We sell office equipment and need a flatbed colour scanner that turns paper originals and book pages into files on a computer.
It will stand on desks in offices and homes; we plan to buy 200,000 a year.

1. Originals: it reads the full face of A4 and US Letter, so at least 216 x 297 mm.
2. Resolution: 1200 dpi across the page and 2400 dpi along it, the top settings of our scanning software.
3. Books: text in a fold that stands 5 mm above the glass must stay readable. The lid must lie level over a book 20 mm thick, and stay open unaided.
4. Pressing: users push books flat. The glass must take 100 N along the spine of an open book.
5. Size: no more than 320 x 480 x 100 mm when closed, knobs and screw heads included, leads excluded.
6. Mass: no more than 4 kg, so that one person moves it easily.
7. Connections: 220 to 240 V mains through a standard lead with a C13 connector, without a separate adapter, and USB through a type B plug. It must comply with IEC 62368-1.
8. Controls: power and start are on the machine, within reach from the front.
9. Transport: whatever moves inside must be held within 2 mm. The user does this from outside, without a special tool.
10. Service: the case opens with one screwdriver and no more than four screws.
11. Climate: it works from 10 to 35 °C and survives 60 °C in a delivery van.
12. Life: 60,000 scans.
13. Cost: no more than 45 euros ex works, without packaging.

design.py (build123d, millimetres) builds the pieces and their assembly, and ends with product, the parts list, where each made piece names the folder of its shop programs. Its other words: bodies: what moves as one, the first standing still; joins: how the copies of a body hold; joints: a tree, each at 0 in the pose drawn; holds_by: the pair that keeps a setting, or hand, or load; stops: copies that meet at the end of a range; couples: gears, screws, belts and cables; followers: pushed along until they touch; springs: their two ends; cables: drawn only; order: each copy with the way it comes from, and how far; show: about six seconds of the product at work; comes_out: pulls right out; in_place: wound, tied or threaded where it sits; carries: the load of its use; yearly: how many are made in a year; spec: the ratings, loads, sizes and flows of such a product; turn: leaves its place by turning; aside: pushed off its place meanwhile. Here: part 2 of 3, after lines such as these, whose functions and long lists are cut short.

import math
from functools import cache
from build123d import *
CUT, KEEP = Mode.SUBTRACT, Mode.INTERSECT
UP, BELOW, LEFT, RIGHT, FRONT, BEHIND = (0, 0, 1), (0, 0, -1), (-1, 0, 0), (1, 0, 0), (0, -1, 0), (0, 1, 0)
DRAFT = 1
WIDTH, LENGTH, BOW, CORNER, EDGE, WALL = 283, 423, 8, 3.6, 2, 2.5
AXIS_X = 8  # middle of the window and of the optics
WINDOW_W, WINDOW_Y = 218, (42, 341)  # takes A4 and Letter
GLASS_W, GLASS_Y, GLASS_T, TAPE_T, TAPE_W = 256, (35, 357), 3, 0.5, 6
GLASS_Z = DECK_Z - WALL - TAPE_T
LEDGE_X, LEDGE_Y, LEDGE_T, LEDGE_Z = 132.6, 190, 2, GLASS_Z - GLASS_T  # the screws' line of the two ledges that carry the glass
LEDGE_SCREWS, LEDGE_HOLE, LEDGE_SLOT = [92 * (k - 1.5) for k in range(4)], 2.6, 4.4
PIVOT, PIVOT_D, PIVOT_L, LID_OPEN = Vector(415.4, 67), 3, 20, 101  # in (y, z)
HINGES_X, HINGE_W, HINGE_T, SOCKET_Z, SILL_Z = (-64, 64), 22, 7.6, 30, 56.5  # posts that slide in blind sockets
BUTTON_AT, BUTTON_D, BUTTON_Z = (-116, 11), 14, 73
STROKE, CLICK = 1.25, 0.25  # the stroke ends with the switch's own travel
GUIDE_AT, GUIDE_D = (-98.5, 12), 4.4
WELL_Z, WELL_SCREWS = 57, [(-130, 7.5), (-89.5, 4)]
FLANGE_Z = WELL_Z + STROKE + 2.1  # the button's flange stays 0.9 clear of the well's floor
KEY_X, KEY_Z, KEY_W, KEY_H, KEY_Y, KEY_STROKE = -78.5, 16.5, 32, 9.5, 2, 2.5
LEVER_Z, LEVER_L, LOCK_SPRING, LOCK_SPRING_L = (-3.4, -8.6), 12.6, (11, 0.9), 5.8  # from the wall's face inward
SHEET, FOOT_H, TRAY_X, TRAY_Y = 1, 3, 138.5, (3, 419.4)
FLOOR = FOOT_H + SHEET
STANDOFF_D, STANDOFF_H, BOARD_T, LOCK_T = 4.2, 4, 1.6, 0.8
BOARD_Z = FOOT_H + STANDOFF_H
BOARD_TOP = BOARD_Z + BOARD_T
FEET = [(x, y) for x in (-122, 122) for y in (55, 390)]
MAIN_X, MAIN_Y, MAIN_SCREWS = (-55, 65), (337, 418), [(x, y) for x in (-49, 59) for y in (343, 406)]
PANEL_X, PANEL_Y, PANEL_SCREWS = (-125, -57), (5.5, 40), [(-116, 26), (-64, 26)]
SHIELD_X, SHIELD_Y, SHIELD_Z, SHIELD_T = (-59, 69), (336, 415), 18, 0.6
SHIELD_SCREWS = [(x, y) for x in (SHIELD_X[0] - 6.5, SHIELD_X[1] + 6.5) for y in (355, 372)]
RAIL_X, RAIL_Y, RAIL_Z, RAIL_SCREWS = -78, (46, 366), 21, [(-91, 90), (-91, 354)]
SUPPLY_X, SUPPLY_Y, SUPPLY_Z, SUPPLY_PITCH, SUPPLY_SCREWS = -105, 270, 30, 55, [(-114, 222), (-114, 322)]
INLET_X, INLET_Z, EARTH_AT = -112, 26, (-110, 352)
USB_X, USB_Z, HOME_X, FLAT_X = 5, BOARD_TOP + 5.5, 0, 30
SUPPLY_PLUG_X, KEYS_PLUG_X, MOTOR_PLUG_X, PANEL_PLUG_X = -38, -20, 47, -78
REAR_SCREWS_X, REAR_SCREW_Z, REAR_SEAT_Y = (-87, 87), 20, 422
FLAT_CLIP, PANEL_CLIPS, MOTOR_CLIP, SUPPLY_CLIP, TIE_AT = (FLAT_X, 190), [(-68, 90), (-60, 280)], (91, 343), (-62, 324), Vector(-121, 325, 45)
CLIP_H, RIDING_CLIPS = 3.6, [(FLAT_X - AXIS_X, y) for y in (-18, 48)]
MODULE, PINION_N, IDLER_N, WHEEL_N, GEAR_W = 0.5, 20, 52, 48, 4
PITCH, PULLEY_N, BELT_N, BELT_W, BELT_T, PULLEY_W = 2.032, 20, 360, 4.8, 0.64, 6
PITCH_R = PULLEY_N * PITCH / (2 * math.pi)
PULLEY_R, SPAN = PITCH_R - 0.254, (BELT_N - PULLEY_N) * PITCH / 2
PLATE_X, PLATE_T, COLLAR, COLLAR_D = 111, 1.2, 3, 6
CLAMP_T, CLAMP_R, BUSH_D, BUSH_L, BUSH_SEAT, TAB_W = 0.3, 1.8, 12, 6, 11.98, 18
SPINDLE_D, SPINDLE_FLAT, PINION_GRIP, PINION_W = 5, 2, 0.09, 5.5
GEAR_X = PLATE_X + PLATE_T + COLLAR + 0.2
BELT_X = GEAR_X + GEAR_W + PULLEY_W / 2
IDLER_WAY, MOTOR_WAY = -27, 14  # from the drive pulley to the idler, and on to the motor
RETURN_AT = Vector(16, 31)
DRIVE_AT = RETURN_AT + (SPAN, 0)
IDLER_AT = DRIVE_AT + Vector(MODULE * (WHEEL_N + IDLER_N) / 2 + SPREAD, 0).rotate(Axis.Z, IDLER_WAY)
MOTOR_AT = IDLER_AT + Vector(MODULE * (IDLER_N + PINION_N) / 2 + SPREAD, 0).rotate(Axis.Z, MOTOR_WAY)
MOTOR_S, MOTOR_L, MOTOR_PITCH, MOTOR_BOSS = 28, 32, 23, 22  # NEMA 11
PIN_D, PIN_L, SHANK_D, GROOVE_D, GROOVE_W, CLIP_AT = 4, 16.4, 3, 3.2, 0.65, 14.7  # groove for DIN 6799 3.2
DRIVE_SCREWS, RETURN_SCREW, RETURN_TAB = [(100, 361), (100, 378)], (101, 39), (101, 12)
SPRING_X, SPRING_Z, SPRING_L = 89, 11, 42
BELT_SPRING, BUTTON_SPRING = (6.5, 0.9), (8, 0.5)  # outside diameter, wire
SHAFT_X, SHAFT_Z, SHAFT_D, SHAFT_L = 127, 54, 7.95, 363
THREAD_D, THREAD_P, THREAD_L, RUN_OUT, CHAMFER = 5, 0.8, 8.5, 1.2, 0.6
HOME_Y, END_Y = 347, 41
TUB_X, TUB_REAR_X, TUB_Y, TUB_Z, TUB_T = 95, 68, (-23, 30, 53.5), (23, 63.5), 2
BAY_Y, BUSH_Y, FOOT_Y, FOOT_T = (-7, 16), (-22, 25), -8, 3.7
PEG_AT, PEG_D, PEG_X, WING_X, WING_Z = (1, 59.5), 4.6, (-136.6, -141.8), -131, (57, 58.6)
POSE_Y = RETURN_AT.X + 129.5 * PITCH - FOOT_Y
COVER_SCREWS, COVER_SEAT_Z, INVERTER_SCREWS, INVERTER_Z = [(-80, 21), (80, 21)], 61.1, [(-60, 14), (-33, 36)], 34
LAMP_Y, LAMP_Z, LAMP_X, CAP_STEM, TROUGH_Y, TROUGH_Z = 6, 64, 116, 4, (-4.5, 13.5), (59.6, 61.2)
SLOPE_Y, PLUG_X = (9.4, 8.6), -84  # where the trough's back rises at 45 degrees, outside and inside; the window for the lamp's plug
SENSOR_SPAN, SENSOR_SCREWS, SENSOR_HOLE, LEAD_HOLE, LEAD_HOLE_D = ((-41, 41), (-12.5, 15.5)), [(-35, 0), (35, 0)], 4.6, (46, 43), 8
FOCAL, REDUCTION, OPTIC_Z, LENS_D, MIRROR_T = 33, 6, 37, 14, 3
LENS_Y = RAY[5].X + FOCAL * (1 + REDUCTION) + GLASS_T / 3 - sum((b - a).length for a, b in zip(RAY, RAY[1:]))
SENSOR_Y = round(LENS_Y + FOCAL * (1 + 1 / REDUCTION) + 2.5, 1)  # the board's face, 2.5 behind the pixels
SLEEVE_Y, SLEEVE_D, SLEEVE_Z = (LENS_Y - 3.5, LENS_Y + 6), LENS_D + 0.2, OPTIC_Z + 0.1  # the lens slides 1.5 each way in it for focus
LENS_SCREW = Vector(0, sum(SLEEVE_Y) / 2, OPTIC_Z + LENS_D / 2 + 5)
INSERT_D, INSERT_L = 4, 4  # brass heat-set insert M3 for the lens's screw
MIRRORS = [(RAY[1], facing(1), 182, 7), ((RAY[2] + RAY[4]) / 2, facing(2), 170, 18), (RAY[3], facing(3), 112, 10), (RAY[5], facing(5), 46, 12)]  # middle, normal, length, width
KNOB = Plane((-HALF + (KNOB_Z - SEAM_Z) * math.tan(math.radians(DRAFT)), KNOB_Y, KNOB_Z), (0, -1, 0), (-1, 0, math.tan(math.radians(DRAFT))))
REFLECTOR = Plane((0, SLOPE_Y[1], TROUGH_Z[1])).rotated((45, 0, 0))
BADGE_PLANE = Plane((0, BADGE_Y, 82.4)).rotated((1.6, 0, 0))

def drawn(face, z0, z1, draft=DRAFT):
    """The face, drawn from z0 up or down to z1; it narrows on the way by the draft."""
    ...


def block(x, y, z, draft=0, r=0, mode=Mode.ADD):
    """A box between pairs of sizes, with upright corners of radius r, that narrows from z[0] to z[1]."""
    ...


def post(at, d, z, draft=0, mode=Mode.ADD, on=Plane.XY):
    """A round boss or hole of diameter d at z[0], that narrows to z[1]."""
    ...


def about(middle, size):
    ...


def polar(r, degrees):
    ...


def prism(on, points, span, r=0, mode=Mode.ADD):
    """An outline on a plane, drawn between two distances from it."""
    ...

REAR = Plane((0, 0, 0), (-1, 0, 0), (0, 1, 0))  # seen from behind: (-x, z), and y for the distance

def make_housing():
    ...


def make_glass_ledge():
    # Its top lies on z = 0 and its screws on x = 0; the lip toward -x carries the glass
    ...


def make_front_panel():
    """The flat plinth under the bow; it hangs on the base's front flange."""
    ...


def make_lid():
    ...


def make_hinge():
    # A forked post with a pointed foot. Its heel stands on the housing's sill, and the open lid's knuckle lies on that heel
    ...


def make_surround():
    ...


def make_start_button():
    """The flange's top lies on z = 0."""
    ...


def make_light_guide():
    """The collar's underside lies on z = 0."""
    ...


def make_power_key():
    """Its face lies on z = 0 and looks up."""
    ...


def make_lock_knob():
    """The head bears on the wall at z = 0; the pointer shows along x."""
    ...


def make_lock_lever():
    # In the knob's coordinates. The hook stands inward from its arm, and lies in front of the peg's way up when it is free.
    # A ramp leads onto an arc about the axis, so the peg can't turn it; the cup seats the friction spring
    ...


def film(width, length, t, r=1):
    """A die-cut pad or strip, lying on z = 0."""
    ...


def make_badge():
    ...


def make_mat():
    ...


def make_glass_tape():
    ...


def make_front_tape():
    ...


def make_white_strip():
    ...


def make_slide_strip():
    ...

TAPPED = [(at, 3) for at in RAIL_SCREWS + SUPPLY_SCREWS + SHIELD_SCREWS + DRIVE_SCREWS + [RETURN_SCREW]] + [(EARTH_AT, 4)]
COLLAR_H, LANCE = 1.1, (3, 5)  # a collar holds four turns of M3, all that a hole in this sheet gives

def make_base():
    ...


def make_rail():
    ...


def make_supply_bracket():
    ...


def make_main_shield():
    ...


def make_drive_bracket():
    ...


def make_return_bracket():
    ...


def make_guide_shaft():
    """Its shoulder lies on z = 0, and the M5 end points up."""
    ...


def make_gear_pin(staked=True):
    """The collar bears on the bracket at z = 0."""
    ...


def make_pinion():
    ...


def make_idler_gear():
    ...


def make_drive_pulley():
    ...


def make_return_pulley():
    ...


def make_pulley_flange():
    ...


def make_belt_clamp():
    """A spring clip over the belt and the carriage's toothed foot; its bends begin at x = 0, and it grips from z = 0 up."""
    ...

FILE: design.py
# ---------------------------------------------------------------- carriage

def tub_plan(inset):
    a, b, (y0, y1, y2) = TUB_X - inset, TUB_REAR_X - inset, TUB_Y
    with BuildSketch() as plan:
        Polygon((-a, y0 + inset), (a, y0 + inset), (a, y1 - inset), (b, y1 - inset), (b, y2 - inset), (-b, y2 - inset), (-b, y1 - inset), (-a, y1 - inset), align=None)
        fillet(plan.vertices(), 2)
    return plan.face()


def bay(inset):
    """The tub widens toward the glass, where the light from the original's edges comes in."""
    with BuildPart() as wedge:
        for z, x, lean in ((TUB_Z[1], 110.5, 0), (29, 91.8, 0.6)):
            with BuildSketch(Plane.XY.offset(z)):
                with Locations((0, sum(BAY_Y) / 2)):
                    Rectangle(2 * (x - 1.1 * inset), BAY_Y[1] - BAY_Y[0] - 2 * (inset + lean))
        loft(ruled=True)
    return wedge.part

def tunnel():
    """The room from the lens to the sensor; its walls keep stray light out."""
    with BuildPart() as room:
        for y, half, low, high in ((SLEEVE_Y[1], 8.5, 26, 44.6), (TUB_Y[2] - TUB_T, 26.6, 25.6, 45), (SENSOR_Y + 1, 26.9, 25.4, 45.2)):
            with BuildSketch(Plane.XZ.offset(-y)):
                Polygon((-half, low), (half, low), (half, high), (-half, high), align=None)
        loft(ruled=True)
    return room.part


def sleeve_pocket():
    """Cores the lens's sleeve out from below."""
    with BuildPart() as pocket:
        block(about(0, SLEEVE_D - 0.4), (SLEEVE_Y[0] + 2.2, SLEEVE_Y[1] - 2), (TUB_Z[0], OPTIC_Z - 6.5), DRAFT)
        post((0, SLEEVE_Z), SLEEVE_D + 4, SLEEVE_Y, mode=CUT, on=REAR)
    return pocket.part


def mirror_seat(middle, normal, length, width):
    """The room that a mirror is lowered into."""
    across = normal.rotate(Axis.Z, 90) * (width / 2 + 0.1)
    corners = sorted((middle + across * s - normal * t for s in (-1, 1) for t in (0, MIRROR_T)), key=lambda p: p.X)
    left, low, right = corners[0], min(corners, key=lambda p: p.Y), corners[-1]
    prism(Plane.YZ, [left + (-0.5, 30), left, low, right, right + (0.5, 30)], about(0, length + 1), mode=CUT)


def make_carriage(bush_bore=BUSH_SEAT):
    floor, rim = TUB_Z
    shaft, belt = SHAFT_X - AXIS_X, RETURN_AT.Y + PULLEY_R
    with BuildPart() as carriage:
        add(drawn(tub_plan(0), rim, floor))
        add(bay(0))
        block((WING_X, -100), BAY_Y, (rim, WING_Z[0]), DRAFT)  # wing; its narrow nose, with the peg that the lock hooks, passes the lock's hub
        block((PEG_X[0], WING_X + 1), about(PEG_AT[0], 9), (rim, WING_Z[0]), DRAFT)
        post(PEG_AT, PEG_D, (PEG_X[0] + 1, PEG_X[1]), DRAFT, on=Plane.YZ)
        for y, way in zip(BUSH_Y, (1, -1)):  # lugs, reamed in line for the pressed bushes
            end = y + way * BUSH_L
            with BuildPart() as lug:
                block((TUB_X - 3, shaft + 8.8), about(end - way, 3.6), (rim, SHAFT_Z - 8.5), DRAFT)
                prism(Plane.XZ, [(shaft + 9, SHAFT_Z - 3), (shaft + 3, SHAFT_Z - 9), (shaft + 9, SHAFT_Z - 9)], (-30, 30), mode=CUT)
                post((-shaft, SHAFT_Z), 16, (end - 2 * way, y), DRAFT, on=REAR)
                post((-shaft, SHAFT_Z), bush_bore, (y, end + way), mode=CUT, on=REAR)
        # toothed foot under the belt's upper run, with a barb for the clamp
        tip = BELT_X + BELT_W / 2 + 0.2 - AXIS_X
        block((TUB_X - 2, tip), about(FOOT_Y, 11), (belt, belt - FOOT_T), DRAFT)
        for y in (FOOT_Y + k * PITCH for k in range(-2, 3)):
            prism(Plane.YZ, [(y - 0.65, belt), (y - 0.42, belt - 0.55), (y + 0.42, belt - 0.55), (y + 0.65, belt)], (tip - 6, tip), mode=CUT)
        prism(Plane.XZ, [(tip - 7.5, belt - FOOT_T), (tip - 7.5, belt - FOOT_T - 0.5), (tip - 4.6, belt - FOOT_T)], about(-FOOT_Y, 3))
        # hollow
        add(drawn(tub_plan(TUB_T), rim, floor + TUB_T), mode=CUT)
        add(bay(TUB_T), mode=CUT)
        block((WING_X + TUB_T, 115), (BAY_Y[0] + TUB_T, BAY_Y[1] - TUB_T), (rim, WING_Z[1]), DRAFT, mode=CUT)
        block((PEG_X[0] + TUB_T, WING_X + 3), about(PEG_AT[0], 5), (rim, WING_Z[1]), DRAFT, mode=CUT)
        # ribs that the mirrors lie on: 1 and 4 on their backs, 2 and 3 on the ends of their faces
        for seat, x, y, top in zip(MIRRORS, (70, 83, 54, 16), ((-6, 6), (TUB_Y[0] + 1, -6.5), (42, TUB_Y[2] - 1), (TUB_Y[0] + 1, -5.5)), (28.5, 56, 59, 38)):
            with BuildPart() as ribs:
                for side in (-1, 1):
                    block(about(side * x, 2.4), y, (floor + 1, top), 0.55)
                mirror_seat(*seat)
        # lens tunnel, and the rim and bosses that the sensor board stands on
        with BuildSketch(mode=Mode.PRIVATE) as hood:
            Polygon((-9.8, SLEEVE_Y[1] - 2.2), (9.8, SLEEVE_Y[1] - 2.2), (29.9, TUB_Y[2] - 1), (-29.9, TUB_Y[2] - 1), align=None)
        add(drawn(hood.face(), floor + 1, 47))
        add(REAR * drawn(Pos(0, 35.3) * Face.make_rect(57.6, 23.6), TUB_Y[2] - 1, SENSOR_Y))
        with BuildPart():  # sleeve for the lens; a set screw presses the barrel on the bore's bottom line, which keeps it square
            block(about(0, SLEEVE_D + 4.6), SLEEVE_Y, (floor + 1, SLEEVE_Z + SLEEVE_D / 2 + 2), DRAFT)
            prism(Plane.XZ, [(-12, floor), (12, floor), (12, OPTIC_Z + 1), (0, OPTIC_Z + 13), (-12, OPTIC_Z + 1)], (0, -40), mode=KEEP)
            post(LENS_SCREW, 2 * INSERT_D + 0.5, (OPTIC_Z, LENS_SCREW.Z), DRAFT)
        add(sleeve_pocket(), mode=CUT)
        add(tunnel(), mode=CUT)
        post((0, SLEEVE_Z), SLEEVE_D, (SLEEVE_Y[0] - 1, SLEEVE_Y[1] + 1), mode=CUT, on=REAR)
        post(LENS_SCREW, INSERT_D, (LENS_SCREW.Z, OPTIC_Z), mode=CUT)
        post(LEAD_HOLE, LEAD_HOLE_D, (TUB_Y[2] + 1, TUB_Y[2] - 3), mode=CUT, on=REAR)  # passes the inverter's plug
        for x, _ in SENSOR_SCREWS:
            post((x, OPTIC_Z), 6.6, (TUB_Y[2] - 1, SENSOR_Y), DRAFT, on=REAR)
            post((x, OPTIC_Z), 2.45, (SENSOR_Y, TUB_Y[2] - 3), 0.55, CUT, REAR)
        for at in COVER_SCREWS:  # cored from below
            post(at, 7.4, (floor + 1, COVER_SEAT_Z), 0.55)
            post(at, 4.2, (floor, COVER_SEAT_Z - 9), 0.55, CUT)
            post(at, 2.4, (COVER_SEAT_Z, COVER_SEAT_Z - 9), mode=CUT)
        for at in INVERTER_SCREWS:
            post(at, 6.2, (floor + 1, INVERTER_Z), DRAFT)
            post(at, 2.4, (INVERTER_Z, floor + TUB_T), mode=CUT)
        block(about(RAIL_X - AXIS_X, 5), about(10, 8), (floor, RAIL_Z + 0.5), 20)  # shoe
        block(about(HOME_X - AXIS_X, 1.6), (-9, 1), (floor, BOARD_TOP + 5), DRAFT)  # flag; it trips the home sensor 1 before the stop
    return carriage.part


def under_slope(k):
    """All that lies under the trough's back: under its outside (0) or its inside (1)."""
    y, z = SLOPE_Y[k], TROUGH_Z[k]
    prism(Plane.YZ, [(y, z), (y + 8, z), (y + 8, z + 8)], about(0, WIDTH), mode=CUT)

def make_carriage_cover():
    rim, top, (bottom, floor) = TUB_Z[1], TUB_Z[1] + TUB_T, TROUGH_Z
    with BuildPart() as cover:
        add(drawn(tub_plan(0), rim, top))
        block(about(0, 2 * LAMP_X + 10), BAY_Y, (rim, top), DRAFT)
        with BuildPart():  # lamp trough; its sloping back carries the reflector
            block(about(0, 2 * LAMP_X + 10), TROUGH_Y, (rim, bottom), DRAFT)
            under_slope(0)
        with BuildPart(mode=CUT):
            block(about(0, 2 * LAMP_X + 6.6), (TROUGH_Y[0] + 1.8, TROUGH_Y[1]), (top, floor), DRAFT)
            under_slope(1)
        block(about(0, WINDOW_W - 4), about(0, 3), (floor + 0.5, bottom - 1), DRAFT, mode=CUT)  # reading slit
        block(about(0, 2 * LAMP_X - 7), (1.7, 3.3), (floor, top), DRAFT)  # baffle: higher than the lamp, so that no light falls straight through the slit
        block(about(PLUG_X, 14), (SLOPE_Y[1] + 0.2, SLOPE_Y[1] + 4.1), (top, bottom), DRAFT, mode=CUT)  # passes the lamp's plug; the reflector then covers it
        block(about(PLUG_X, 2.6), (SLOPE_Y[1] - 1.2, SLOPE_Y[1] + 1), (top, bottom), DRAFT, mode=CUT)  # and the leads stay in this notch
        for x in (-LAMP_X, LAMP_X):
            post((x, LAMP_Y), CAP_STEM, (floor, bottom), mode=CUT)
        for y in (TUB_Y[0] + TUB_T + 1, TUB_Y[2] - TUB_T - 1):  # lips that locate it in the tub
            block(about(0, 100), about(y, 1.5), (rim, rim - 1.5))
        for at in COVER_SCREWS:  # the heads lie sunk
            post(at, 9.6, (rim, COVER_SEAT_Z), DRAFT)
            post(at, 6.2, (top, COVER_SEAT_Z + TUB_T), DRAFT, CUT)
            post(at, 3.2, (rim, COVER_SEAT_Z), mode=CUT)
    return cover.part


def make_reflector():
    return film(2 * LAMP_X - 8, 5.5, 0.5, 0.5)


# ---------------------------------------------------------------- circuit boards

def board(x, y, holes):
    with BuildPart() as laminate:
        block(x, y, (0, BOARD_T), r=1)
        for at, d in holes:
            post(at, d, (0, BOARD_T), mode=CUT)
    return laminate.part


SWITCH_Y = KEY_Y + 16  # middle of the power switch's body
TACT_PINS = [(x, y) for x in (-3.25, 3.25) for y in (-2.25, 2.25)]
SWITCH_PINS = [(x, y) for x in (-2.5, 2.5) for y in (-2.54, 0, 2.54)]
LED_PINS = [(-1.27, 0), (1.27, 0)]
SENSOR_PINS = [(2.54 * k, y) for k in range(-5, 6) for y in (-5.08, 5.08)]


def make_main_board():
    return board(MAIN_X, MAIN_Y, [(at, 3.2) for at in MAIN_SCREWS])


def make_panel_board():
    pins = [(Vector(at) + pin, 1) for at, some in ((BUTTON_AT, TACT_PINS), ((KEY_X, SWITCH_Y), SWITCH_PINS), (GUIDE_AT, LED_PINS)) for pin in some]
    return board(PANEL_X, PANEL_Y, [(at, 3.2) for at in PANEL_SCREWS] + pins)


def make_sensor_board():
    """The sensor stands on its underside; the holes leave room to align it."""
    return board(*SENSOR_SPAN, [(at, SENSOR_HOLE) for at in SENSOR_SCREWS] + [(at, 0.8) for at in SENSOR_PINS])


# ---------------------------------------------------------------- bought parts

def tube(outer, bore, height):
    with BuildPart() as ring:
        post((0, 0), outer, (0, height))
        if bore:
            post((0, 0), bore, (0, height), mode=CUT)
    return ring.part


BUTTON_SPRING_L = BUTTON_Z - 2 - WELL_Z


def make_button_spring():
    return tube(BUTTON_SPRING[0], BUTTON_SPRING[0] - 2 * BUTTON_SPRING[1], BUTTON_SPRING_L)


def make_lock_spring():
    return tube(LOCK_SPRING[0], LOCK_SPRING[0] - 2 * LOCK_SPRING[1], LOCK_SPRING_L)


def make_belt_spring():
    return tube(BELT_SPRING[0], BELT_SPRING[0] - 2 * BELT_SPRING[1], SPRING_L)


def make_screw(d, length, head_d, head_h, point):
    with BuildPart() as screw:
        post((0, 0), head_d, (0, head_h))
        fillet(screw.edges().sort_by(Axis.Z)[-1], head_h / 2)
        post((0, 0), d, (0, point - length))
        post((0, 0), d, (point - length, -length), 25)
        for size in ((0.5, 0.12), (0.12, 0.5)):
            block(*(about(0, head_d * s) for s in size), (head_h, head_h / 3), mode=CUT)
    return screw.part


def make_set_screw():
    with BuildPart() as screw:
        post((0, 0), 3, (0, -5))
        chamfer(screw.edges().sort_by(Axis.Z)[0], 0.35)
        with BuildSketch():
            RegularPolygon(0.75, 6, major_radius=False)
        extrude(amount=-2, mode=CUT)
    return screw.part


def make_insert():
    with BuildPart() as insert:
        post((0, 0), INSERT_D, (0, -INSERT_L))
        post((0, 0), 3, (0, -INSERT_L), mode=CUT)
    return insert.part


def make_hinge_pin():
    with BuildPart() as pin:
        post((0, 0), PIVOT_D, (0, PIVOT_L))
        chamfer(pin.edges().filter_by(GeomType.CIRCLE), 0.3)
    return pin.part


def make_nut():
    with BuildPart() as nut:
        with BuildSketch():
            RegularPolygon(4, 6, major_radius=False)
            Circle(THREAD_D / 2, mode=CUT)
        extrude(amount=4.7)
    return nut.part


def make_lock_washer(outer, bore, t):
    with BuildPart() as washer:
        add(tube(outer, bore, t))
        block((0, outer), about(0, 0.3), (0, t), mode=CUT)
    return washer.part


def make_cable_clip():
    with BuildPart() as clip:
        block(about(0, 18), about(0, 8), (0, CLIP_H), r=1)
        block(about(0, 12), about(0, 8), about(CLIP_H / 2, 1.6), mode=CUT)
    return clip.part


def make_cable_tie():
    with BuildPart() as tie:
        post((0, 0), 6.5, about(0, 2.5), on=Plane.XZ)
        block(about(0, 5), about(0, 4.7), (2.5, 6.1), r=1)
        post((0, 0), 4.5, about(0, 5), mode=CUT, on=Plane.XZ)
    return tie.part


def make_e_ring():
    with BuildPart() as ring:
        add(tube(7, GROOVE_D, 0.6))
        prism(Plane.XY, [(0, -1.35), (1, -1.35), (4, -2.2), (4, 2.2), (1, 1.35), (0, 1.35)], (0, 0.6), mode=CUT)
    return ring.part


def make_foot():
    with BuildPart() as foot:
        post((0, 0), 12, (0, -FOOT_H), 17)
    return foot.part


def make_bush():
    with BuildPart() as bush:
        post((0, 0), 16, (0, 2))
        post((0, 0), BUSH_D, (0, -BUSH_L))
        post((0, 0), 8, (2, -BUSH_L), mode=CUT)
    return bush.part


def make_motor():
    with BuildPart() as motor:
        block(about(0, MOTOR_S), about(0, MOTOR_S), (-MOTOR_L, 0))
        chamfer(motor.edges().filter_by(Axis.Z), 2.5)
        post((0, 0), MOTOR_BOSS, (0, 2))
        post((0, 0), 5.2, (2, -5), mode=CUT)
        with GridLocations(MOTOR_PITCH, MOTOR_PITCH, 2, 2):
            Hole(1.25, 2.5)
    return motor.part


def make_motor_shaft():
    with BuildPart() as shaft:
        post((0, 0), SPINDLE_D, (-4.8, 20))
        block((SPINDLE_FLAT, SPINDLE_D), about(0, SPINDLE_D), (GEAR_X - 1 - PLATE_X, 20), mode=CUT)
    return shaft.part


def make_belt():
    """Round the return pulley at the origin and the drive pulley on x."""
    def along(s, r):
        if s >= BELT_N * PITCH / 2:
            return Vector(SPAN, 0) - along(s - BELT_N * PITCH / 2, r)
        return Vector(s, r) if s < SPAN else Vector(SPAN, 0) + polar(r, 90 - math.degrees((s - SPAN) / PITCH_R))

    tooth = [(-0.57, 0), (-0.38, 0.46), (0.38, 0.46), (0.57, 0)]
    teeth = Wire.make_polygon([along((k + 0.5) * PITCH + s, PULLEY_R + 0.01 - h) for k in range(BELT_N) for s, h in tooth])
    back = Pos(SPAN / 2, 0) * SlotCenterToCenter(SPAN, 2 * (PULLEY_R + BELT_T)).wire()
    return Solid.extrude(Face(back, [teeth]), (0, 0, BELT_W))


def make_mirror(k):
    with BuildPart() as glass:
        block(about(0, MIRRORS[k][2]), about(0, MIRRORS[k][3]), (-MIRROR_T, 0))
    return glass.part


def make_lens():
    with BuildPart() as lens:
        post((0, 0), LENS_D, (-6, 6))
        for end in (-1, 1):
            post((0, 0), 10, (6 * end, 5 * end), 45, CUT)
        add(Pos(0, 0, -5.4) * tube(LENS_D, LENS_D - 1.2, 0.8), mode=CUT)  # groove for the focusing jig's fork
    return lens.part


def make_lamp():
    with BuildPart() as lamp:
        post((0, 0), 2.6, (3 - LAMP_X, LAMP_X - 3), on=Plane.YZ)
    return lamp.part


def make_lamp_cap():
    with BuildPart() as cap:
        bottom, floor = (z - LAMP_Z for z in TROUGH_Z)
        block((-3, 3), (-2.4, 2.4), (floor, 2), r=1)
        post((0, 0), CAP_STEM, (0, bottom))
        post((0, 0), CAP_STEM + 1.2, (bottom, bottom - 0.8), 40)  # barb
    return cap.part


def make_sensor():
    """Colour line sensor in a 22-pin package; it stands on z = 0."""
    with BuildPart() as chip:
        block(about(0, 44), about(0, 10), (0, 4))
        block(about(0, 39), about(0, 5), (4, 3.8), mode=CUT)
        with Locations(*SENSOR_PINS), Locations((0, 0, -0.5)):
            Box(0.45, 0.5, 4)
    return chip.part


def make_inverter():
    (x0, y0), (x1, y1) = INVERTER_SCREWS
    with BuildPart() as inverter:
        block((x0 - 4, x1 + 4), (y0 - 4, y1 + 4), (0, 1.2))
        block((x0 + 5, x1 - 5), (y0 + 2, y1 - 2), (0, 9))
        for at in INVERTER_SCREWS:
            post(at, 3.2, (0, 1.2), mode=CUT)
    return inverter.part


TERMINALS = {name: -22.5 + 7.62 * (k + 0.5) for k, name in enumerate(("L", "N", "PE", "0V", "24V"))}


def make_supply():
    with BuildPart() as supply:
        block((-39, 25), about(0, 51), (0, 28))
        block((-39, 39), about(0, 51), (0, 1.5))
        block((25, 37), (-23.3, 16.4), (0, 15))
        for y in TERMINALS.values():
            post((32, y), 5.3, (15, 17.5))
            block((25, 37), about(y + 3.81, 1.5), (0, 23))
        for y in (-23.3, 16.4):  # notches for the terminal cover's barbs
            block((29, 33), about(y, 1.4), (8.9, 11.1), mode=CUT)
        with Locations((-7, 0, 28)), GridLocations(8, 8, 6, 4):
            Hole(2.5, 1)
        for x in about(0, SUPPLY_PITCH):
            post((x, 0), 3, (0, 3), mode=CUT)
    return supply.part


def make_terminal_cover():
    """In the supply's coordinates. Its ends snap into the terminal strip's notches, and its lip leaves 3.2 for the wires."""
    with BuildPart() as cover:
        block((25.2, 38.4), (-24.5, 17.6), (8, 24.2))
        block((25, 37.2), (-23.3, 16.4), (7, 23), mode=CUT)
        block((37, 39), (-25, 18), (7, 18.2), mode=CUT)
        for y, way in ((-23.3, 1), (16.4, -1)):  # barbs, 0.5 high
            prism(Plane.YZ, [(y - way * 0.3, 11), (y + way * 0.5, 11), (y - way * 0.3, 9)], (29.1, 32.9))
    return cover.part


INLET_TABS = {"L": (-7, 3), "N": (7, 3), "PE": (0, 7)}
LIVE_TABS, RECEPTACLE_L = ("L", "N"), 18


def make_inlet():
    with BuildPart() as inlet:
        block(about(0, 31), about(0, 36), (0, 3), r=2)
        block(about(0, 27.1), about(0, 31.6), (0, -24), r=2.3)
        prism(Plane.XY, [(-12.3, -3.3), (12.3, -3.3), (12.3, 8.3), (7.3, 13.3), (-7.3, 13.3), (-12.3, 8.3)], (3, -13.5), mode=CUT)
        block(about(0, 24), about(-10.2, 8), (3, 2.5), mode=CUT)  # fuse drawer
        for x, y in INLET_TABS.values():
            block(about(x, 2), about(y, 4), (-14, 1.5))
            block(about(x, 0.8), about(y, 6.3), (-24, -32))
        for side in (-1, 1):
            prism(Plane.XZ, [(side * 13.25, -1.1), (side * 14.5, -1.1), (side * 13.25, -8)], (-4, 4))
    return inlet.part


def make_tab_receptacle():
    """Its mouth lies on z = 0, against the inlet's back."""
    with BuildPart() as receptacle:
        block(about(0, 4), about(0, 8.5), (0, -RECEPTACLE_L), r=1)
        block(about(0, 0.8), about(0, 6.3), (0, -8), mode=CUT)
    return receptacle.part


def make_earth_tag():
    with BuildPart() as tag:
        post((0, 0), 8, (0, 0.75))
        block((0, 8), about(0, 2.8), (0, 0.75))
        post((0, 1.65), 4.3, (7, 17), on=Plane.YZ)
        post((0, 0), 4.3, (0, 0.75), mode=CUT)
    return tag.part


def legs(pins, length=3):
    for x, y in pins:
        block(about(x, 0.5), about(y, 0.5), (1, -length))


def make_led():
    with BuildPart() as led:
        post((0, 0), 3, (0, 5.2))
        fillet(led.edges().sort_by(Axis.Z)[-1], 1.4)
        post((0, 0), 3.8, (0, 1))
        legs(LED_PINS, 4)
    return led.part


def make_start_switch():
    with BuildPart() as body:
        block(about(0, 6.2), about(0, 6), (0, 3.5))
        post((0, 0), 3.7, (3.5, 2.7 - CLICK), mode=CUT)
        legs(TACT_PINS)
    return body.part


def make_start_switch_plunger():
    return tube(3.5, 0, 2.3)


def make_power_switch():
    with BuildPart() as body:
        block(about(0, 8.5), about(0, 12), (0, KEY_Z - BOARD_TOP + 4))
        block(about(0, 3), (-6, 0), about(KEY_Z - BOARD_TOP, 3), mode=CUT)
        block(about(0, 4.2), (-5, KEY_STROKE - 4), about(KEY_Z - BOARD_TOP, 4.2), mode=CUT)
        legs(SWITCH_PINS)
    return body.part


def make_power_switch_stem():
    with BuildPart() as stem:
        block(about(0, 2.8), (KEY_Y + 3 - SWITCH_Y, -4), about(0, 2.8))
        block(about(0, 4), (-5, -4), about(0, 4))
    return stem.part


# ---------------------------------------------------------------- places

def on_plate(at, x, turn=0):
    return Location(Plane.YZ) * Pos(at.X, at.Y, x) * Rot(0, 0, turn)


def meshed(turn, way, driver, driven):
    """The turn at which a gear that lies that way from another meets its teeth."""
    return way + 180 + 180 / driven - (turn - way) * driver / driven


def on_rear(x, y, z):
    return Location(REAR) * Pos(-x, z, y)


CARRIAGE = Pos(AXIS_X, POSE_Y)
IDLER_TURN = meshed(0, IDLER_WAY, WHEEL_N, IDLER_N)
MOTOR_TURN = meshed(IDLER_TURN, MOTOR_WAY, IDLER_N, PINION_N)
PINS = [DRIVE_AT, IDLER_AT, RETURN_AT]
SUPPLY = Location(Plane((SUPPLY_X, SUPPLY_Y, SUPPLY_Z), (0, 1, 0), (-1, 0, 0)))
INLET = on_rear(INLET_X, TRAY_Y[1], INLET_Z)
SENSOR = CARRIAGE * on_rear(0, SENSOR_Y, OPTIC_Z)
STOP_Y = HOME_Y + BUSH_Y[1] + 2
CLIPS = [*[Pos(*at, FLOOR) for at in (FLAT_CLIP, *PANEL_CLIPS, MOTOR_CLIP)], Pos(*SUPPLY_CLIP, FLOOR) * Rot(0, 0, 90), *[CARRIAGE * Pos(*at, TUB_Z[0]) * Rot(180, 0, 0) for at in RIDING_CLIPS]]
LEDGES = [Pos(side * LEDGE_X, LEDGE_Y, LEDGE_Z) * Rot(0, 0, turn) for side, turn in ((-1, 180), (1, 0))]
CHASSIS_SCREWS = [(*at, FLOOR + t) for some, t in ((RAIL_SCREWS + SUPPLY_SCREWS, SHEET), (SHIELD_SCREWS, SHIELD_T), (DRIVE_SCREWS + [RETURN_SCREW], PLATE_T)) for at in some]

if __name__ == "__main__":
    m3x4, m3x5, m25, m4 = make_screw(3, 4, 5.6, 2.4, 0.4), make_screw(3, 5, 5.6, 2.4, 0.4), make_screw(2.5, 3, 5, 2.1, 0.3), make_screw(4, 4, 8, 3.1, 0.5)
    tapping, washer, clip, hinge = make_screw(2.9, 9.5, 5.5, 2.4, 2.3), make_lock_washer(6.2, 3.6, LOCK_T), make_cable_clip(), make_hinge()
    pin, e_ring, disc, bush, foot, tape, cap = make_gear_pin(), make_e_ring(), make_pulley_flange(), make_bush(), make_foot(), make_glass_tape(), make_lamp_cap()
    ledge, small_tapping, hinge_pin = make_glass_ledge(), make_screw(2.2, 6.5, 4.2, 1.8, 1.8), make_hinge_pin()
    mirrors = [CARRIAGE * Location(Plane((0, p.X, p.Y), (1, 0, 0), (0, n.X, n.Y))) * make_mirror(k) for k, (p, n, *_) in enumerate(MIRRORS)]
    assembly = Compound(children=[
        Location() * make_base(),  # Base-1
        Location() * make_housing(),  # Housing-1
        Location() * make_front_panel(),  # Front panel-1
        Location() * make_lid(),  # Lid-1
        *[Pos(x, 0) * hinge for x in HINGES_X],  # Hinge
        *[on_plate(PIVOT, x - PIVOT_L / 2) * hinge_pin for x in HINGES_X],  # Hinge pin
        Location(BADGE_PLANE) * make_badge(),  # Badge-1
        Pos(AXIS_X, sum(WINDOW_Y) / 2, GLASS_Z) * make_mat(),  # Mat-1
        Pos(0, sum(GLASS_Y) / 2, LEDGE_Z) * film(GLASS_W, GLASS_Y[1] - GLASS_Y[0], GLASS_T, 0),  # Glass-1
        *[place * ledge for place in LEDGES],  # Glass ledge
        *[place * Pos(0, y, -LEDGE_T) * Rot(180, 0, 0) * small_tapping for place in LEDGES for y in LEDGE_SCREWS],  # Ledge screw
        *[Pos(x, (GLASS_Y[0] + WINDOW_Y[1]) / 2, GLASS_Z) * tape for x in about(AXIS_X, WINDOW_W + TAPE_W + 2)],  # Glass tape
        Pos(AXIS_X, (GLASS_Y[0] + WINDOW_Y[0]) / 2, GLASS_Z) * make_front_tape(),  # Front tape-1
        Pos(AXIS_X, (GLASS_Y[1] + WINDOW_Y[1]) / 2, GLASS_Z) * make_white_strip(),  # White strip-1
        Location() * make_surround(),  # Button surround-1
        Pos(*BUTTON_AT, FLANGE_Z) * make_start_button(),  # Start button-1
        Pos(*BUTTON_AT, WELL_Z) * make_button_spring(),  # Button spring-1
        Pos(*GUIDE_AT, WELL_Z) * make_light_guide(),  # Light guide-1
        Location(Plane.XZ) * Pos(KEY_X, KEY_Z, -KEY_Y) * make_power_key(),  # Power key-1
        Location(KNOB) * make_lock_knob(),  # Lock knob-1
        Location(KNOB) * make_lock_lever(),  # Lock lever-1
        Location(KNOB) * Pos(0, 0, LEVER_Z[1]) * make_lock_spring(),  # Lock spring-1
        Location(KNOB) * Pos(0, 0, -LEVER_L) * Rot(180, 0, 0) * tapping,  # Lock screw-1

        *[Pos(*at, FOOT_H) * foot for at in FEET],  # Foot
        Location() * make_rail(),  # Rail-1
        Pos(RAIL_X, sum(RAIL_Y) / 2, RAIL_Z) * make_slide_strip(),  # Slide strip-1
        Location() * make_supply_bracket(),  # Supply bracket-1
        SUPPLY * make_supply(),  # Power supply-1
        SUPPLY * make_terminal_cover(),  # Terminal cover-1
        *[SUPPLY * Pos(x, 0, -SHEET) * Rot(180, 0, 0) * make_screw(3, 3, 5.6, 2.4, 0.4) for x in about(0, SUPPLY_PITCH)],  # Supply screw
        INLET * make_inlet(),  # Mains inlet-1
        *[INLET * Pos(*INLET_TABS[name], -24) * make_tab_receptacle() for name in LIVE_TABS],  # Tab receptacle
        Pos(*EARTH_AT, FLOOR) * tube(8, 4.3, 0.8),  # Earth washer-1
        Pos(*EARTH_AT, FLOOR + 0.8) * Rot(0, 0, 90) * make_earth_tag(),  # Earth tag-1
        Pos(*EARTH_AT, FLOOR + 1.55) * m4,  # Earth screw-1
        Pos(0, 0, BOARD_Z) * make_main_board(),  # Main board-1

        Location() * make_main_shield(),  # Main shield-1
        Pos(0, 0, BOARD_Z) * make_panel_board(),  # Panel board-1
        Pos(*BUTTON_AT, BOARD_TOP) * make_start_switch(),  # Start switch-1
        Pos(*BUTTON_AT, BOARD_TOP + 2.7) * make_start_switch_plunger(),  # Start switch plunger-1
        Pos(*GUIDE_AT, BOARD_TOP) * make_led(),  # Ready LED-1
        Pos(KEY_X, SWITCH_Y, BOARD_TOP) * make_power_switch(),  # Power switch-1
        Pos(KEY_X, SWITCH_Y, KEY_Z) * make_power_switch_stem(),  # Power switch stem-1
        *[Pos(*at, FOOT_H) * tube(STANDOFF_D, 3, STANDOFF_H) for at in MAIN_SCREWS + PANEL_SCREWS],  # Standoff
        *[Pos(*at, BOARD_TOP) * m3x5 for at in MAIN_SCREWS + PANEL_SCREWS],  # Board screw
        *[Pos(*at) * washer for at in CHASSIS_SCREWS],  # Chassis washer
        *[Pos(*at) * Pos(0, 0, LOCK_T) * m3x4 for at in CHASSIS_SCREWS],  # Chassis screw
        *[place * clip for place in CLIPS],  # Cable clip
        Pos(TIE_AT) * make_cable_tie(),  # Cable tie-1
        *[on_rear(x, REAR_SEAT_Y, REAR_SCREW_Z) * m3x5 for x in REAR_SCREWS_X],  # Housing screw
        *[Pos(*at, WELL_Z - 2) * Rot(180, 0, 0) * tapping for at in WELL_SCREWS],  # Surround screw
        Location() * make_drive_bracket(),  # Drive bracket-1
        Location() * make_return_bracket(),  # Return bracket-1
        on_rear(SPRING_X, TRAY_Y[0] + SHEET, SPRING_Z) * make_belt_spring(),  # Belt spring-1
        *[on_plate(at, PLATE_X + PLATE_T) * pin for at in PINS],  # Gear pin
        *[on_plate(at, PLATE_X + PLATE_T + CLIP_AT, -90) * e_ring for at in PINS],  # E-ring
        on_plate(MOTOR_AT, PLATE_X) * make_motor(),  # Stepper motor-1
        on_plate(MOTOR_AT, PLATE_X, MOTOR_TURN) * make_motor_shaft(),  # Motor shaft-1
        *[on_plate(MOTOR_AT + (a, b), PLATE_X + PLATE_T) * m25 for a in about(0, MOTOR_PITCH) for b in about(0, MOTOR_PITCH)],  # Motor screw
        on_plate(MOTOR_AT, GEAR_X - 1, MOTOR_TURN) * make_pinion(),  # Pinion-1
        on_plate(MOTOR_AT, GEAR_X - 1 + PINION_W) * tube(11.5, SPINDLE_D - 0.05, 0.3),  # Pinion retainer-1
        on_plate(IDLER_AT, GEAR_X, IDLER_TURN) * make_idler_gear(),  # Idler gear-1
        on_plate(DRIVE_AT, GEAR_X) * make_drive_pulley(),  # Drive pulley-1
        on_plate(RETURN_AT, GEAR_X) * make_return_pulley(),  # Return pulley-1
        *[on_plate(at, GEAR_X + GEAR_W + PULLEY_W) * disc for at in (DRIVE_AT, RETURN_AT)],  # Pulley flange
        on_plate(RETURN_AT, BELT_X - BELT_W / 2) * make_belt(),  # Belt-1
        Pos(BELT_X + BELT_W / 2 + 0.2, POSE_Y + FOOT_Y, RETURN_AT.Y + PULLEY_R - FOOT_T) * make_belt_clamp(),  # Belt clamp-1
        on_rear(SHAFT_X, STOP_Y, SHAFT_Z) * make_guide_shaft(),  # Guide shaft-1
        on_rear(SHAFT_X, STOP_Y + PLATE_T, SHAFT_Z) * make_lock_washer(9.2, 5.6, 1.2),  # Shaft washer-1
        on_rear(SHAFT_X, STOP_Y + PLATE_T + 1.2, SHAFT_Z) * make_nut(),  # Shaft nut-1
        CARRIAGE * make_carriage(),  # Carriage-1
        CARRIAGE * make_carriage_cover(),  # Carriage cover-1
        *[on_rear(SHAFT_X, POSE_Y + y, SHAFT_Z) * Rot(turn, 0, 0) * bush for y, turn in zip(BUSH_Y, (180, 0))],  # Bush
        mirrors[0],  # First mirror-1
        mirrors[1],  # Second mirror-1
        mirrors[2],  # Third mirror-1
        mirrors[3],  # Fourth mirror-1
        CARRIAGE * on_rear(0, LENS_Y, OPTIC_Z) * make_lens(),  # Lens-1
        CARRIAGE * Pos(LENS_SCREW) * make_insert(),  # Lens insert-1
        CARRIAGE * Pos(LENS_SCREW) * make_set_screw(),  # Lens screw-1
        SENSOR * make_sensor_board(),  # Sensor board-1
        SENSOR * Rot(180, 0, 0) * make_sensor(),  # Line sensor-1
        *[SENSOR * Pos(*at, BOARD_T) * tube(7, 3.2, 0.5) for at in SENSOR_SCREWS],  # Sensor washer
        *[SENSOR * Pos(*at, BOARD_T + 0.5) * tapping for at in SENSOR_SCREWS],  # Sensor screw
        CARRIAGE * Pos(0, 0, INVERTER_Z) * make_inverter(),  # Inverter-1
        *[CARRIAGE * Pos(*at, INVERTER_Z + 1.2) * tapping for at in INVERTER_SCREWS],  # Inverter screw
        *[CARRIAGE * Pos(*at, COVER_SEAT_Z + TUB_T) * tapping for at in COVER_SCREWS],  # Cover screw
        CARRIAGE * Pos(0, LAMP_Y, LAMP_Z) * make_lamp(),  # Lamp-1
        CARRIAGE * Location(REFLECTOR) * Pos(0, 3.2) * make_reflector(),  # Reflector-1
        *[CARRIAGE * Pos(x, LAMP_Y, LAMP_Z) * cap for x in (-LAMP_X, LAMP_X)],  # Lamp cap
    ])

GREY, STEEL = "#d8d8d4 plastic", "galvanised steel DX51D"


def made(folder, material, finish, **more):
    return {"folder": folder, "material": material, "finish": finish, **more}


def unit(name, material, finish, grams, **more):
    return {"bought": name, "material": material, "finish": finish, "grams": grams, **more}


def copies(name, count):
    return [f"{name}-{k + 1}" for k in range(count)]


def put(names, way, travel=30):
    return {"put": names if isinstance(names, list) else [names], "from": way, "travel": travel}


def thread(d, pitch, start, end, male=False):
    return {"male": male, "d": d, "pitch": pitch, "from": start, "to": end}


MOTOR, SWITCH, TACT, LAMP = "two-phase hybrid stepper motor 28 x 32, 1.8 deg, 0.67 A, 5.6 ohm, 0.06 N m", "right-angle latching push switch 8.5 x 12, 30 V 0.1 A", "tact switch, 6 mm square, 5 high, 1.6 N, 12 V 0.05 A", "cold cathode lamp 2.6 x 238, white, 3 W"
MIRROR_NAMES = ["First mirror", "Second mirror", "Third mirror", "Fourth mirror"]
STRIPS = ["Glass tape-1", "Glass tape-2", "Front tape-1", "White strip-1"]
CARRIAGE_CLIPS = ["Cable clip-6", "Cable clip-7"]
TRAVEL = (POSE_Y - HOME_Y, POSE_Y - END_Y)
FEED = PULLEY_N * PITCH / 360  # mm a degree of the pulley
GEARING = WHEEL_N / PINION_N
SPINDLE = [s / FEED * GEARING for s in TRAVEL]
RIDERS = ["Carriage-1", "Carriage cover-1", "Belt clamp-1", *CARRIAGE_CLIPS, "Lens-1", "Lens insert-1", "Lens screw-1", "Sensor board-1", "Line sensor-1", "Inverter-1", "Lamp-1", "Reflector-1", *[f"{name}-1" for name in MIRROR_NAMES],
          *[copy for name in ("Bush", "Sensor washer", "Sensor screw", "Inverter screw", "Cover screw", "Lamp cap") for copy in copies(name, 2)]]


def cable(d, colour, *through):
    return {"d": d, "finish": f"{colour} plastic", "through": through}


def fixed(x, y, z, way):
    return ["frame", (x, y, z), way]


def riding(x, y, z, way):
    return ["carriage", (AXIS_X + x, POSE_Y + y, z), way]


def terminal(name, way):
    return fixed(*(SUPPLY * Pos(34.6, TERMINALS[name], 16.2)).position, way)


def tab(name):
    return fixed(*(INLET * Pos(*INLET_TABS[name], -24 - RECEPTACLE_L if name in LIVE_TABS else -32)).position, FRONT)


def plug(x):
    return fixed(x, MAIN_Y[0] + 2, BOARD_TOP + 2.5, BEHIND)


def clipped(at, k, way):
    """The place of a wire that lies k beside the middle of a clip on the floor."""
    return fixed(at[0] + k * abs(way[1]), at[1] + k * abs(way[0]), FLOOR + CLIP_H / 2, way)


EARTH = fixed(EARTH_AT[0], EARTH_AT[1] + 17, FLOOR + 2.4, FRONT)
CABLES = [
    *[cable(2.2, colour, tab(name), fixed(*(TIE_AT + (0, 0, k)), FRONT), terminal(name, FRONT)) for name, colour, k in (("L", "brown", 1.1), ("N", "blue", -1.1))],
    cable(2.2, "#9fbf20", tab("PE"), EARTH),
    cable(2.2, "#9fbf20", terminal("PE", BEHIND), fixed(-122, 372, 14, BEHIND), EARTH),
    *[cable(1.5, colour, terminal(name, BEHIND), fixed(-100, 334 + k, 8, RIGHT), clipped(SUPPLY_CLIP, k, RIGHT), plug(SUPPLY_PLUG_X - k)) for name, colour, k in (("24V", "red", 1), ("0V", "black", -1))],
    *[cable(1, "grey", fixed(PANEL_PLUG_X + 2 * k, PANEL_Y[1] - 2, BOARD_TOP + 2.5, BEHIND), *[clipped(at, k, BEHIND) for at in PANEL_CLIPS], plug(KEYS_PLUG_X + 2 * k)) for k in range(-2, 3)],
    *[cable(1, colour, fixed(PLATE_X - 27 + k, MOTOR_AT.X - MOTOR_S / 2, 18, FRONT), clipped(MOTOR_CLIP, k, FRONT), fixed(66, 324 - k, 7, LEFT), plug(MOTOR_PLUG_X - 2 * k))
      for k, colour in zip((-1.5, -0.5, 0.5, 1.5), ("red", "blue", "green", "black"))],
    *[cable(1, "white", fixed(FLAT_X + k, MAIN_Y[0] + 2, BOARD_TOP + 1, FRONT), clipped(FLAT_CLIP, k, FRONT), *[riding(x + k, y, TUB_Z[0] - CLIP_H / 2, BEHIND) for x, y in RIDING_CLIPS],
            riding(FLAT_X - AXIS_X + k, SENSOR_Y - 1.5, TUB_Z[0] - CLIP_H / 2, BEHIND), riding(FLAT_X - AXIS_X + k, SENSOR_Y + BOARD_T + 1, 26.5, UP)) for k in (i - 4.5 for i in range(10))],
    *[cable(1, colour, riding(-38, SENSOR_Y + BOARD_T + 2, 48 + k, LEFT), riding(-LEAD_HOLE[0], TUB_Y[2], LEAD_HOLE[1] + k, FRONT), riding(-46, 34, INVERTER_Z + 6 + k, FRONT)) for colour, k in (("red", 1), ("black", -1))],
    # The lamp's leads lie in the trough behind the baffle, and go down beside the beam
    *[cable(1, "white", *[riding(x, LAMP_Y - 1.5, TROUGH_Z[1] + 0.6, (-side, 0, 0)) for x in (side * (LAMP_X - 3), PLUG_X + side * 8)], riding(PLUG_X + side * 0.6, SLOPE_Y[1] - 0.5, TROUGH_Z[0], BELOW),
            riding(-70, 7 - side, 44, RIGHT), riding(-46 + 4 * side, 16, INVERTER_Z + 6, BEHIND)) for side in (-1, 1)],
]


def axle(name, at, **more):
    return {"name": name, "type": "hinge", "on": "frame", "moves": name, "at": (GEAR_X, at.X, at.Y), "axis": RIGHT, **more}


product = {
    "name": "Flatbed colour image scanner",
    "yearly": 200000,
    "pieces": {
        "Housing": made("housing", "ABS V0", GREY),
        "Front panel": made("front_panel", "ABS V0", GREY),
        "Lid": made("lid", "ABS", GREY),
        "Hinge": made("hinge", "ABS", GREY),
        "Glass ledge": made("glass_ledge", "ABS V0", "black plastic"),
        "Button surround": made("surround", "ABS", GREY),
        "Start button": made("start_button", "ABS", GREY),
        "Light guide": made("light_guide", "acrylic", "clear"),
        "Power key": made("power_key", "ABS", GREY),
        "Lock knob": made("lock_knob", "ABS", GREY),
        "Lock lever": made("lock_lever", "acetal (POM)", "white plastic"),
        "Badge": made("badge", "PET", "#c4c6c8 plastic"),
        "Mat": made("mat", "foam", "white foam"),
        "Glass tape": made("glass_tape", "foam", "black foam"),
        "Front tape": made("front_tape", "foam", "black foam"),
        "White strip": made("white_strip", "PET", "white plastic"),
        "Reflector": made("reflector", "PET", "white plastic"),
        "Slide strip": made("slide_strip", "PET", "white plastic"),
        "Base": made("base", STEEL, "zinc steel", threads=[thread(d, 0.5 if d == 3 else 0.7, (*at, FLOOR), (*at, FOOT_H - COLLAR_H)) for at, d in TAPPED]
                     + [thread(3, 0.5, (x, TRAY_Y[1], REAR_SCREW_Z), (x, TRAY_Y[1] - SHEET - COLLAR_H, REAR_SCREW_Z)) for x in REAR_SCREWS_X]),
        "Rail": made("rail", STEEL, "zinc steel"),
        "Supply bracket": made("supply_bracket", STEEL, "zinc steel"),
        "Main shield": made("main_shield", STEEL, "zinc steel"),
        "Drive bracket": made("drive_bracket", STEEL, "zinc steel"),
        "Return bracket": made("return_bracket", STEEL, "zinc steel"),
        "Belt clamp": made("belt_clamp", "stainless spring steel 301", "stainless steel", flexible=True),
        "Guide shaft": made("guide_shaft", "free-cutting steel 11SMnPb30", "nickel", threads=[thread(THREAD_D, THREAD_P, (0, 0, RUN_OUT), (0, 0, THREAD_L), True)]),
        "Gear pin": made("gear_pin", "cold-heading steel C10C", "nickel", set=True),
        "Pinion": made("pinion", "acetal (POM)", "white plastic"),
        "Idler gear": made("idler_gear", "PA6", "white plastic"),
        "Drive pulley": made("drive_pulley", "acetal (POM)", "white plastic"),
        "Return pulley": made("return_pulley", "acetal (POM)", "white plastic"),
        "Pulley flange": made("pulley_flange", "acetal (POM)", "white plastic"),
        "Button spring": made("button_spring", "stainless steel 304", "stainless steel"),
        "Lock spring": made("lock_spring", "stainless steel 304", "stainless steel"),
        "Belt spring": made("belt_spring", "spring steel", "steel"),
        "Carriage": made("carriage", "PBT-GF30 V0", "black plastic"),
        "Carriage cover": made("carriage_cover", "PC-ABS V0", "black plastic"),
        "Main board": made("main_board", "FR4", "green circuit board"),
        "Panel board": made("panel_board", "FR4", "green circuit board"),
        "Sensor board": made("sensor_board", "FR4", "green circuit board"),
        "Glass": unit("float glass 256 x 322 x 3, edges ground", "glass", "clear glass", 620),
        **{name: unit(f"front-coated mirror {length} x {width} x 3", "glass", "chrome", length * width * 0.0075) for name, (_, _, length, width) in zip(MIRROR_NAMES, MIRRORS)},
        "Lens": unit("scanner lens f 33 mm, F5.6, barrel 14 x 12", "glass", "black plastic", 5),
        "Line sensor": unit("colour CCD line sensor, 6 rows of 5340 pixels of 7 um, 12 V, DIP-22", "ceramic", "black plastic", 4),
        "Lamp": unit(LAMP, "glass", "white", 3),
        "Lamp cap": unit(LAMP, "silicone", "white rubber", 0.3),
        "Inverter": unit("cold cathode lamp inverter module 24 V 4 W", "circuit board", "green circuit board", 12),
        "Stepper motor": unit(MOTOR, "laminated steel", "black paint", 107, threads=[thread(2.5, 0.45, (a, b, 0), (a, b, -2.5)) for a in about(0, MOTOR_PITCH) for b in about(0, MOTOR_PITCH)]),
        "Motor shaft": unit(MOTOR, "stainless steel 303", "ground steel", 3.5),
        "Belt": unit("timing belt MXL, 4.8 wide, endless, 731.5 long, 360 teeth", "rubber", "#9a5a3c rubber", 4, flexible=True),
        "Bush": unit("flanged sintered bush 8 x 12 x 8, flange 16 x 2", "sintered bronze", "bronze", 4.5),
        "Power supply": unit("enclosed power supply 24 V 25 W, 1.1 A, 78 x 51 x 28", "aluminium", "aluminium", 170, threads=[thread(3, 0.5, (x, 0, 0), (x, 0, 2)) for x in about(0, SUPPLY_PITCH)]),
        "Terminal cover": unit("clip-on cover for the supply's five-pole terminal strip", "PA6", "black plastic", 1.5),
        "Mains inlet": unit("IEC appliance inlet C14, 10 A, with fuse T1.6 A, snap-in, 1 mm panel", "PA6", "black plastic", 18),
        "Tab receptacle": unit("fully insulated receptacle 6.3 x 0.8, 1.5 mm2", "PA6", "red plastic", 0.9),
        "Earth tag": unit("insulated ring terminal for M4, 1.5 mm2", "copper", "tin", 0.6),
        "Start switch": unit(TACT, "PA6", "black plastic", 0.25),
        "Start switch plunger": unit(TACT, "acetal (POM)", "grey plastic", 0.03),
        "Power switch": unit(SWITCH, "PA6", "black plastic", 1.5),
        "Power switch stem": unit(SWITCH, "acetal (POM)", "white plastic", 0.1),
        "Ready LED": {"bought": "LED 3", "finish": "green plastic"},
        "Foot": {"bought": "FOOT 12x3"},
        "Earth washer": unit("serrated lock washer DIN 6798 A 4.3", "spring steel", "zinc steel", 0.2),
        "E-ring": {"bought": "DIN6799 3.2"},
        "Pinion retainer": unit("push-on retaining washer for a 5 shaft, 11.5 across", "spring steel", "blackened steel", 0.15),
        "Cable clip": unit("self-adhesive flat cable clip 18 x 8, for 12 wide", "PA6", "white plastic", 0.5),
        "Cable tie": unit("nylon tie, strap 2.5 x 1, drawn round two wires of 2.2", "PA6", "white plastic", 0.2),
        "Standoff": {"bought": "STANDOFF M3x4"},
        "Chassis washer": unit("spring lock washer M3, DIN 127 B, 3.1 x 6.2 x 0.8", "zinc steel", "zinc steel", 0.11),
        "Shaft washer": unit("spring lock washer M5, DIN 127 B, 5.1 x 9.2 x 1.2", "zinc steel", "zinc steel", 0.36),
        "Sensor washer": {"bought": "ISO7089 M3"},
        "Hinge pin": {"bought": "ISO2338 3x20"},
        "Lens insert": {"bought": "INSERT M3x4"},

        "Lens screw": {"bought": "ISO4026 M3x5"},
        "Ledge screw": {"bought": "TAPPING 2.2x6.5"},
        "Shaft nut": {"bought": "ISO4032 M5"},
        "Chassis screw": {"bought": "ISO7045 M3x4"},
        # The supply and the motor let a screw enter 2 at most
        "Supply screw": {"bought": "ISO7045 M3x3"},
        "Motor screw": {"bought": "ISO7045 M2.5x3"},
        "Earth screw": {"bought": "ISO7045 M4x4"},
        **{name: {"bought": "ISO7045 M3x5"} for name in ("Board screw", "Housing screw")},
        **{name: {"bought": "TAPPING 2.9x9.5"} for name in ("Lock screw", "Surround screw", "Sensor screw", "Inverter screw", "Cover screw")},
    },
    "bodies": {
        "frame": ["Base-1"],
        "hinges": copies("Hinge", 2) + copies("Hinge pin", 2),
        "lid": ["Lid-1", "Mat-1", "Badge-1"],
        "carriage": RIDERS,
        "motor": ["Motor shaft-1", "Pinion-1", "Pinion retainer-1"],
        "idler": ["Idler gear-1"],
        "drive pulley": ["Drive pulley-1", "Pulley flange-1"],  # each flange is a loose washer between its pulley and the E-ring
        "return pulley": ["Return pulley-1", "Pulley flange-2"],
        "lock": ["Lock knob-1", "Lock lever-1", "Lock screw-1"],
        "button": ["Start button-1"],
        "plunger": ["Start switch plunger-1"],
        "key": ["Power key-1", "Power switch stem-1"],
    },

    "joins": [
        ["Badge-1", "Lid-1", "glue"], ["Mat-1", "Lid-1", "glue"], ["Slide strip-1", "Rail-1", "glue"], ["Reflector-1", "Carriage cover-1", "glue"],
        *[[strip, other, "glue"] for strip in STRIPS for other in ("Glass-1", "Housing-1")],
        *[[stuck, "Base-1", "glue"] for stuck in copies("Foot", 4) + copies("Cable clip", 5)], *[[clip, "Carriage-1", "glue"] for clip in CARRIAGE_CLIPS],
        *[[pin, hinge, "press"] for pin, hinge in zip(copies("Hinge pin", 2), copies("Hinge", 2))],  # the socket's walls cover both its ends
        *[[standoff, "Base-1", "press"] for standoff in copies("Standoff", 6)],
        ["Mains inlet-1", "Base-1", "snap"], ["Belt clamp-1", "Carriage-1", "snap"],
        ["Terminal cover-1", "Power supply-1", "snap"], *[[receptacle, "Mains inlet-1", "press"] for receptacle in copies("Tab receptacle", 2)],
        ["Gear pin-1", "Drive bracket-1", "stake"], ["Gear pin-2", "Drive bracket-1", "stake"], ["Gear pin-3", "Return bracket-1", "stake"],
        *[[ring, pin, "snap"] for ring, pin in zip(copies("E-ring", 3), copies("Gear pin", 3))],
        ["Pinion-1", "Motor shaft-1", "press"],  # the flat carries the torque, and the retainer keeps it on
        ["Power key-1", "Power switch stem-1", "press"],  # a light push fit; the key's legs keep it in
        ["Pinion retainer-1", "Motor shaft-1", "press"],
        *[[bush, "Carriage-1", "press"] for bush in copies("Bush", 2)],
        ["Lens insert-1", "Carriage-1", "press"],  # pressed in hot, flush with its boss; the plastic flows into its knurl
        *[[cap, "Carriage cover-1", "snap"] for cap in copies("Lamp cap", 2)],
        *[[f"{name}-1", "Carriage-1", "glue"] for name in MIRROR_NAMES],  # each lies dry on its ribs, under fillets of neutral-cure silicone that let the body grow past the glass
        ["Line sensor-1", "Sensor board-1", "solder"],
        *[[part, "Panel board-1", "solder"] for part in ("Start switch-1", "Power switch-1", "Ready LED-1")],
    ],
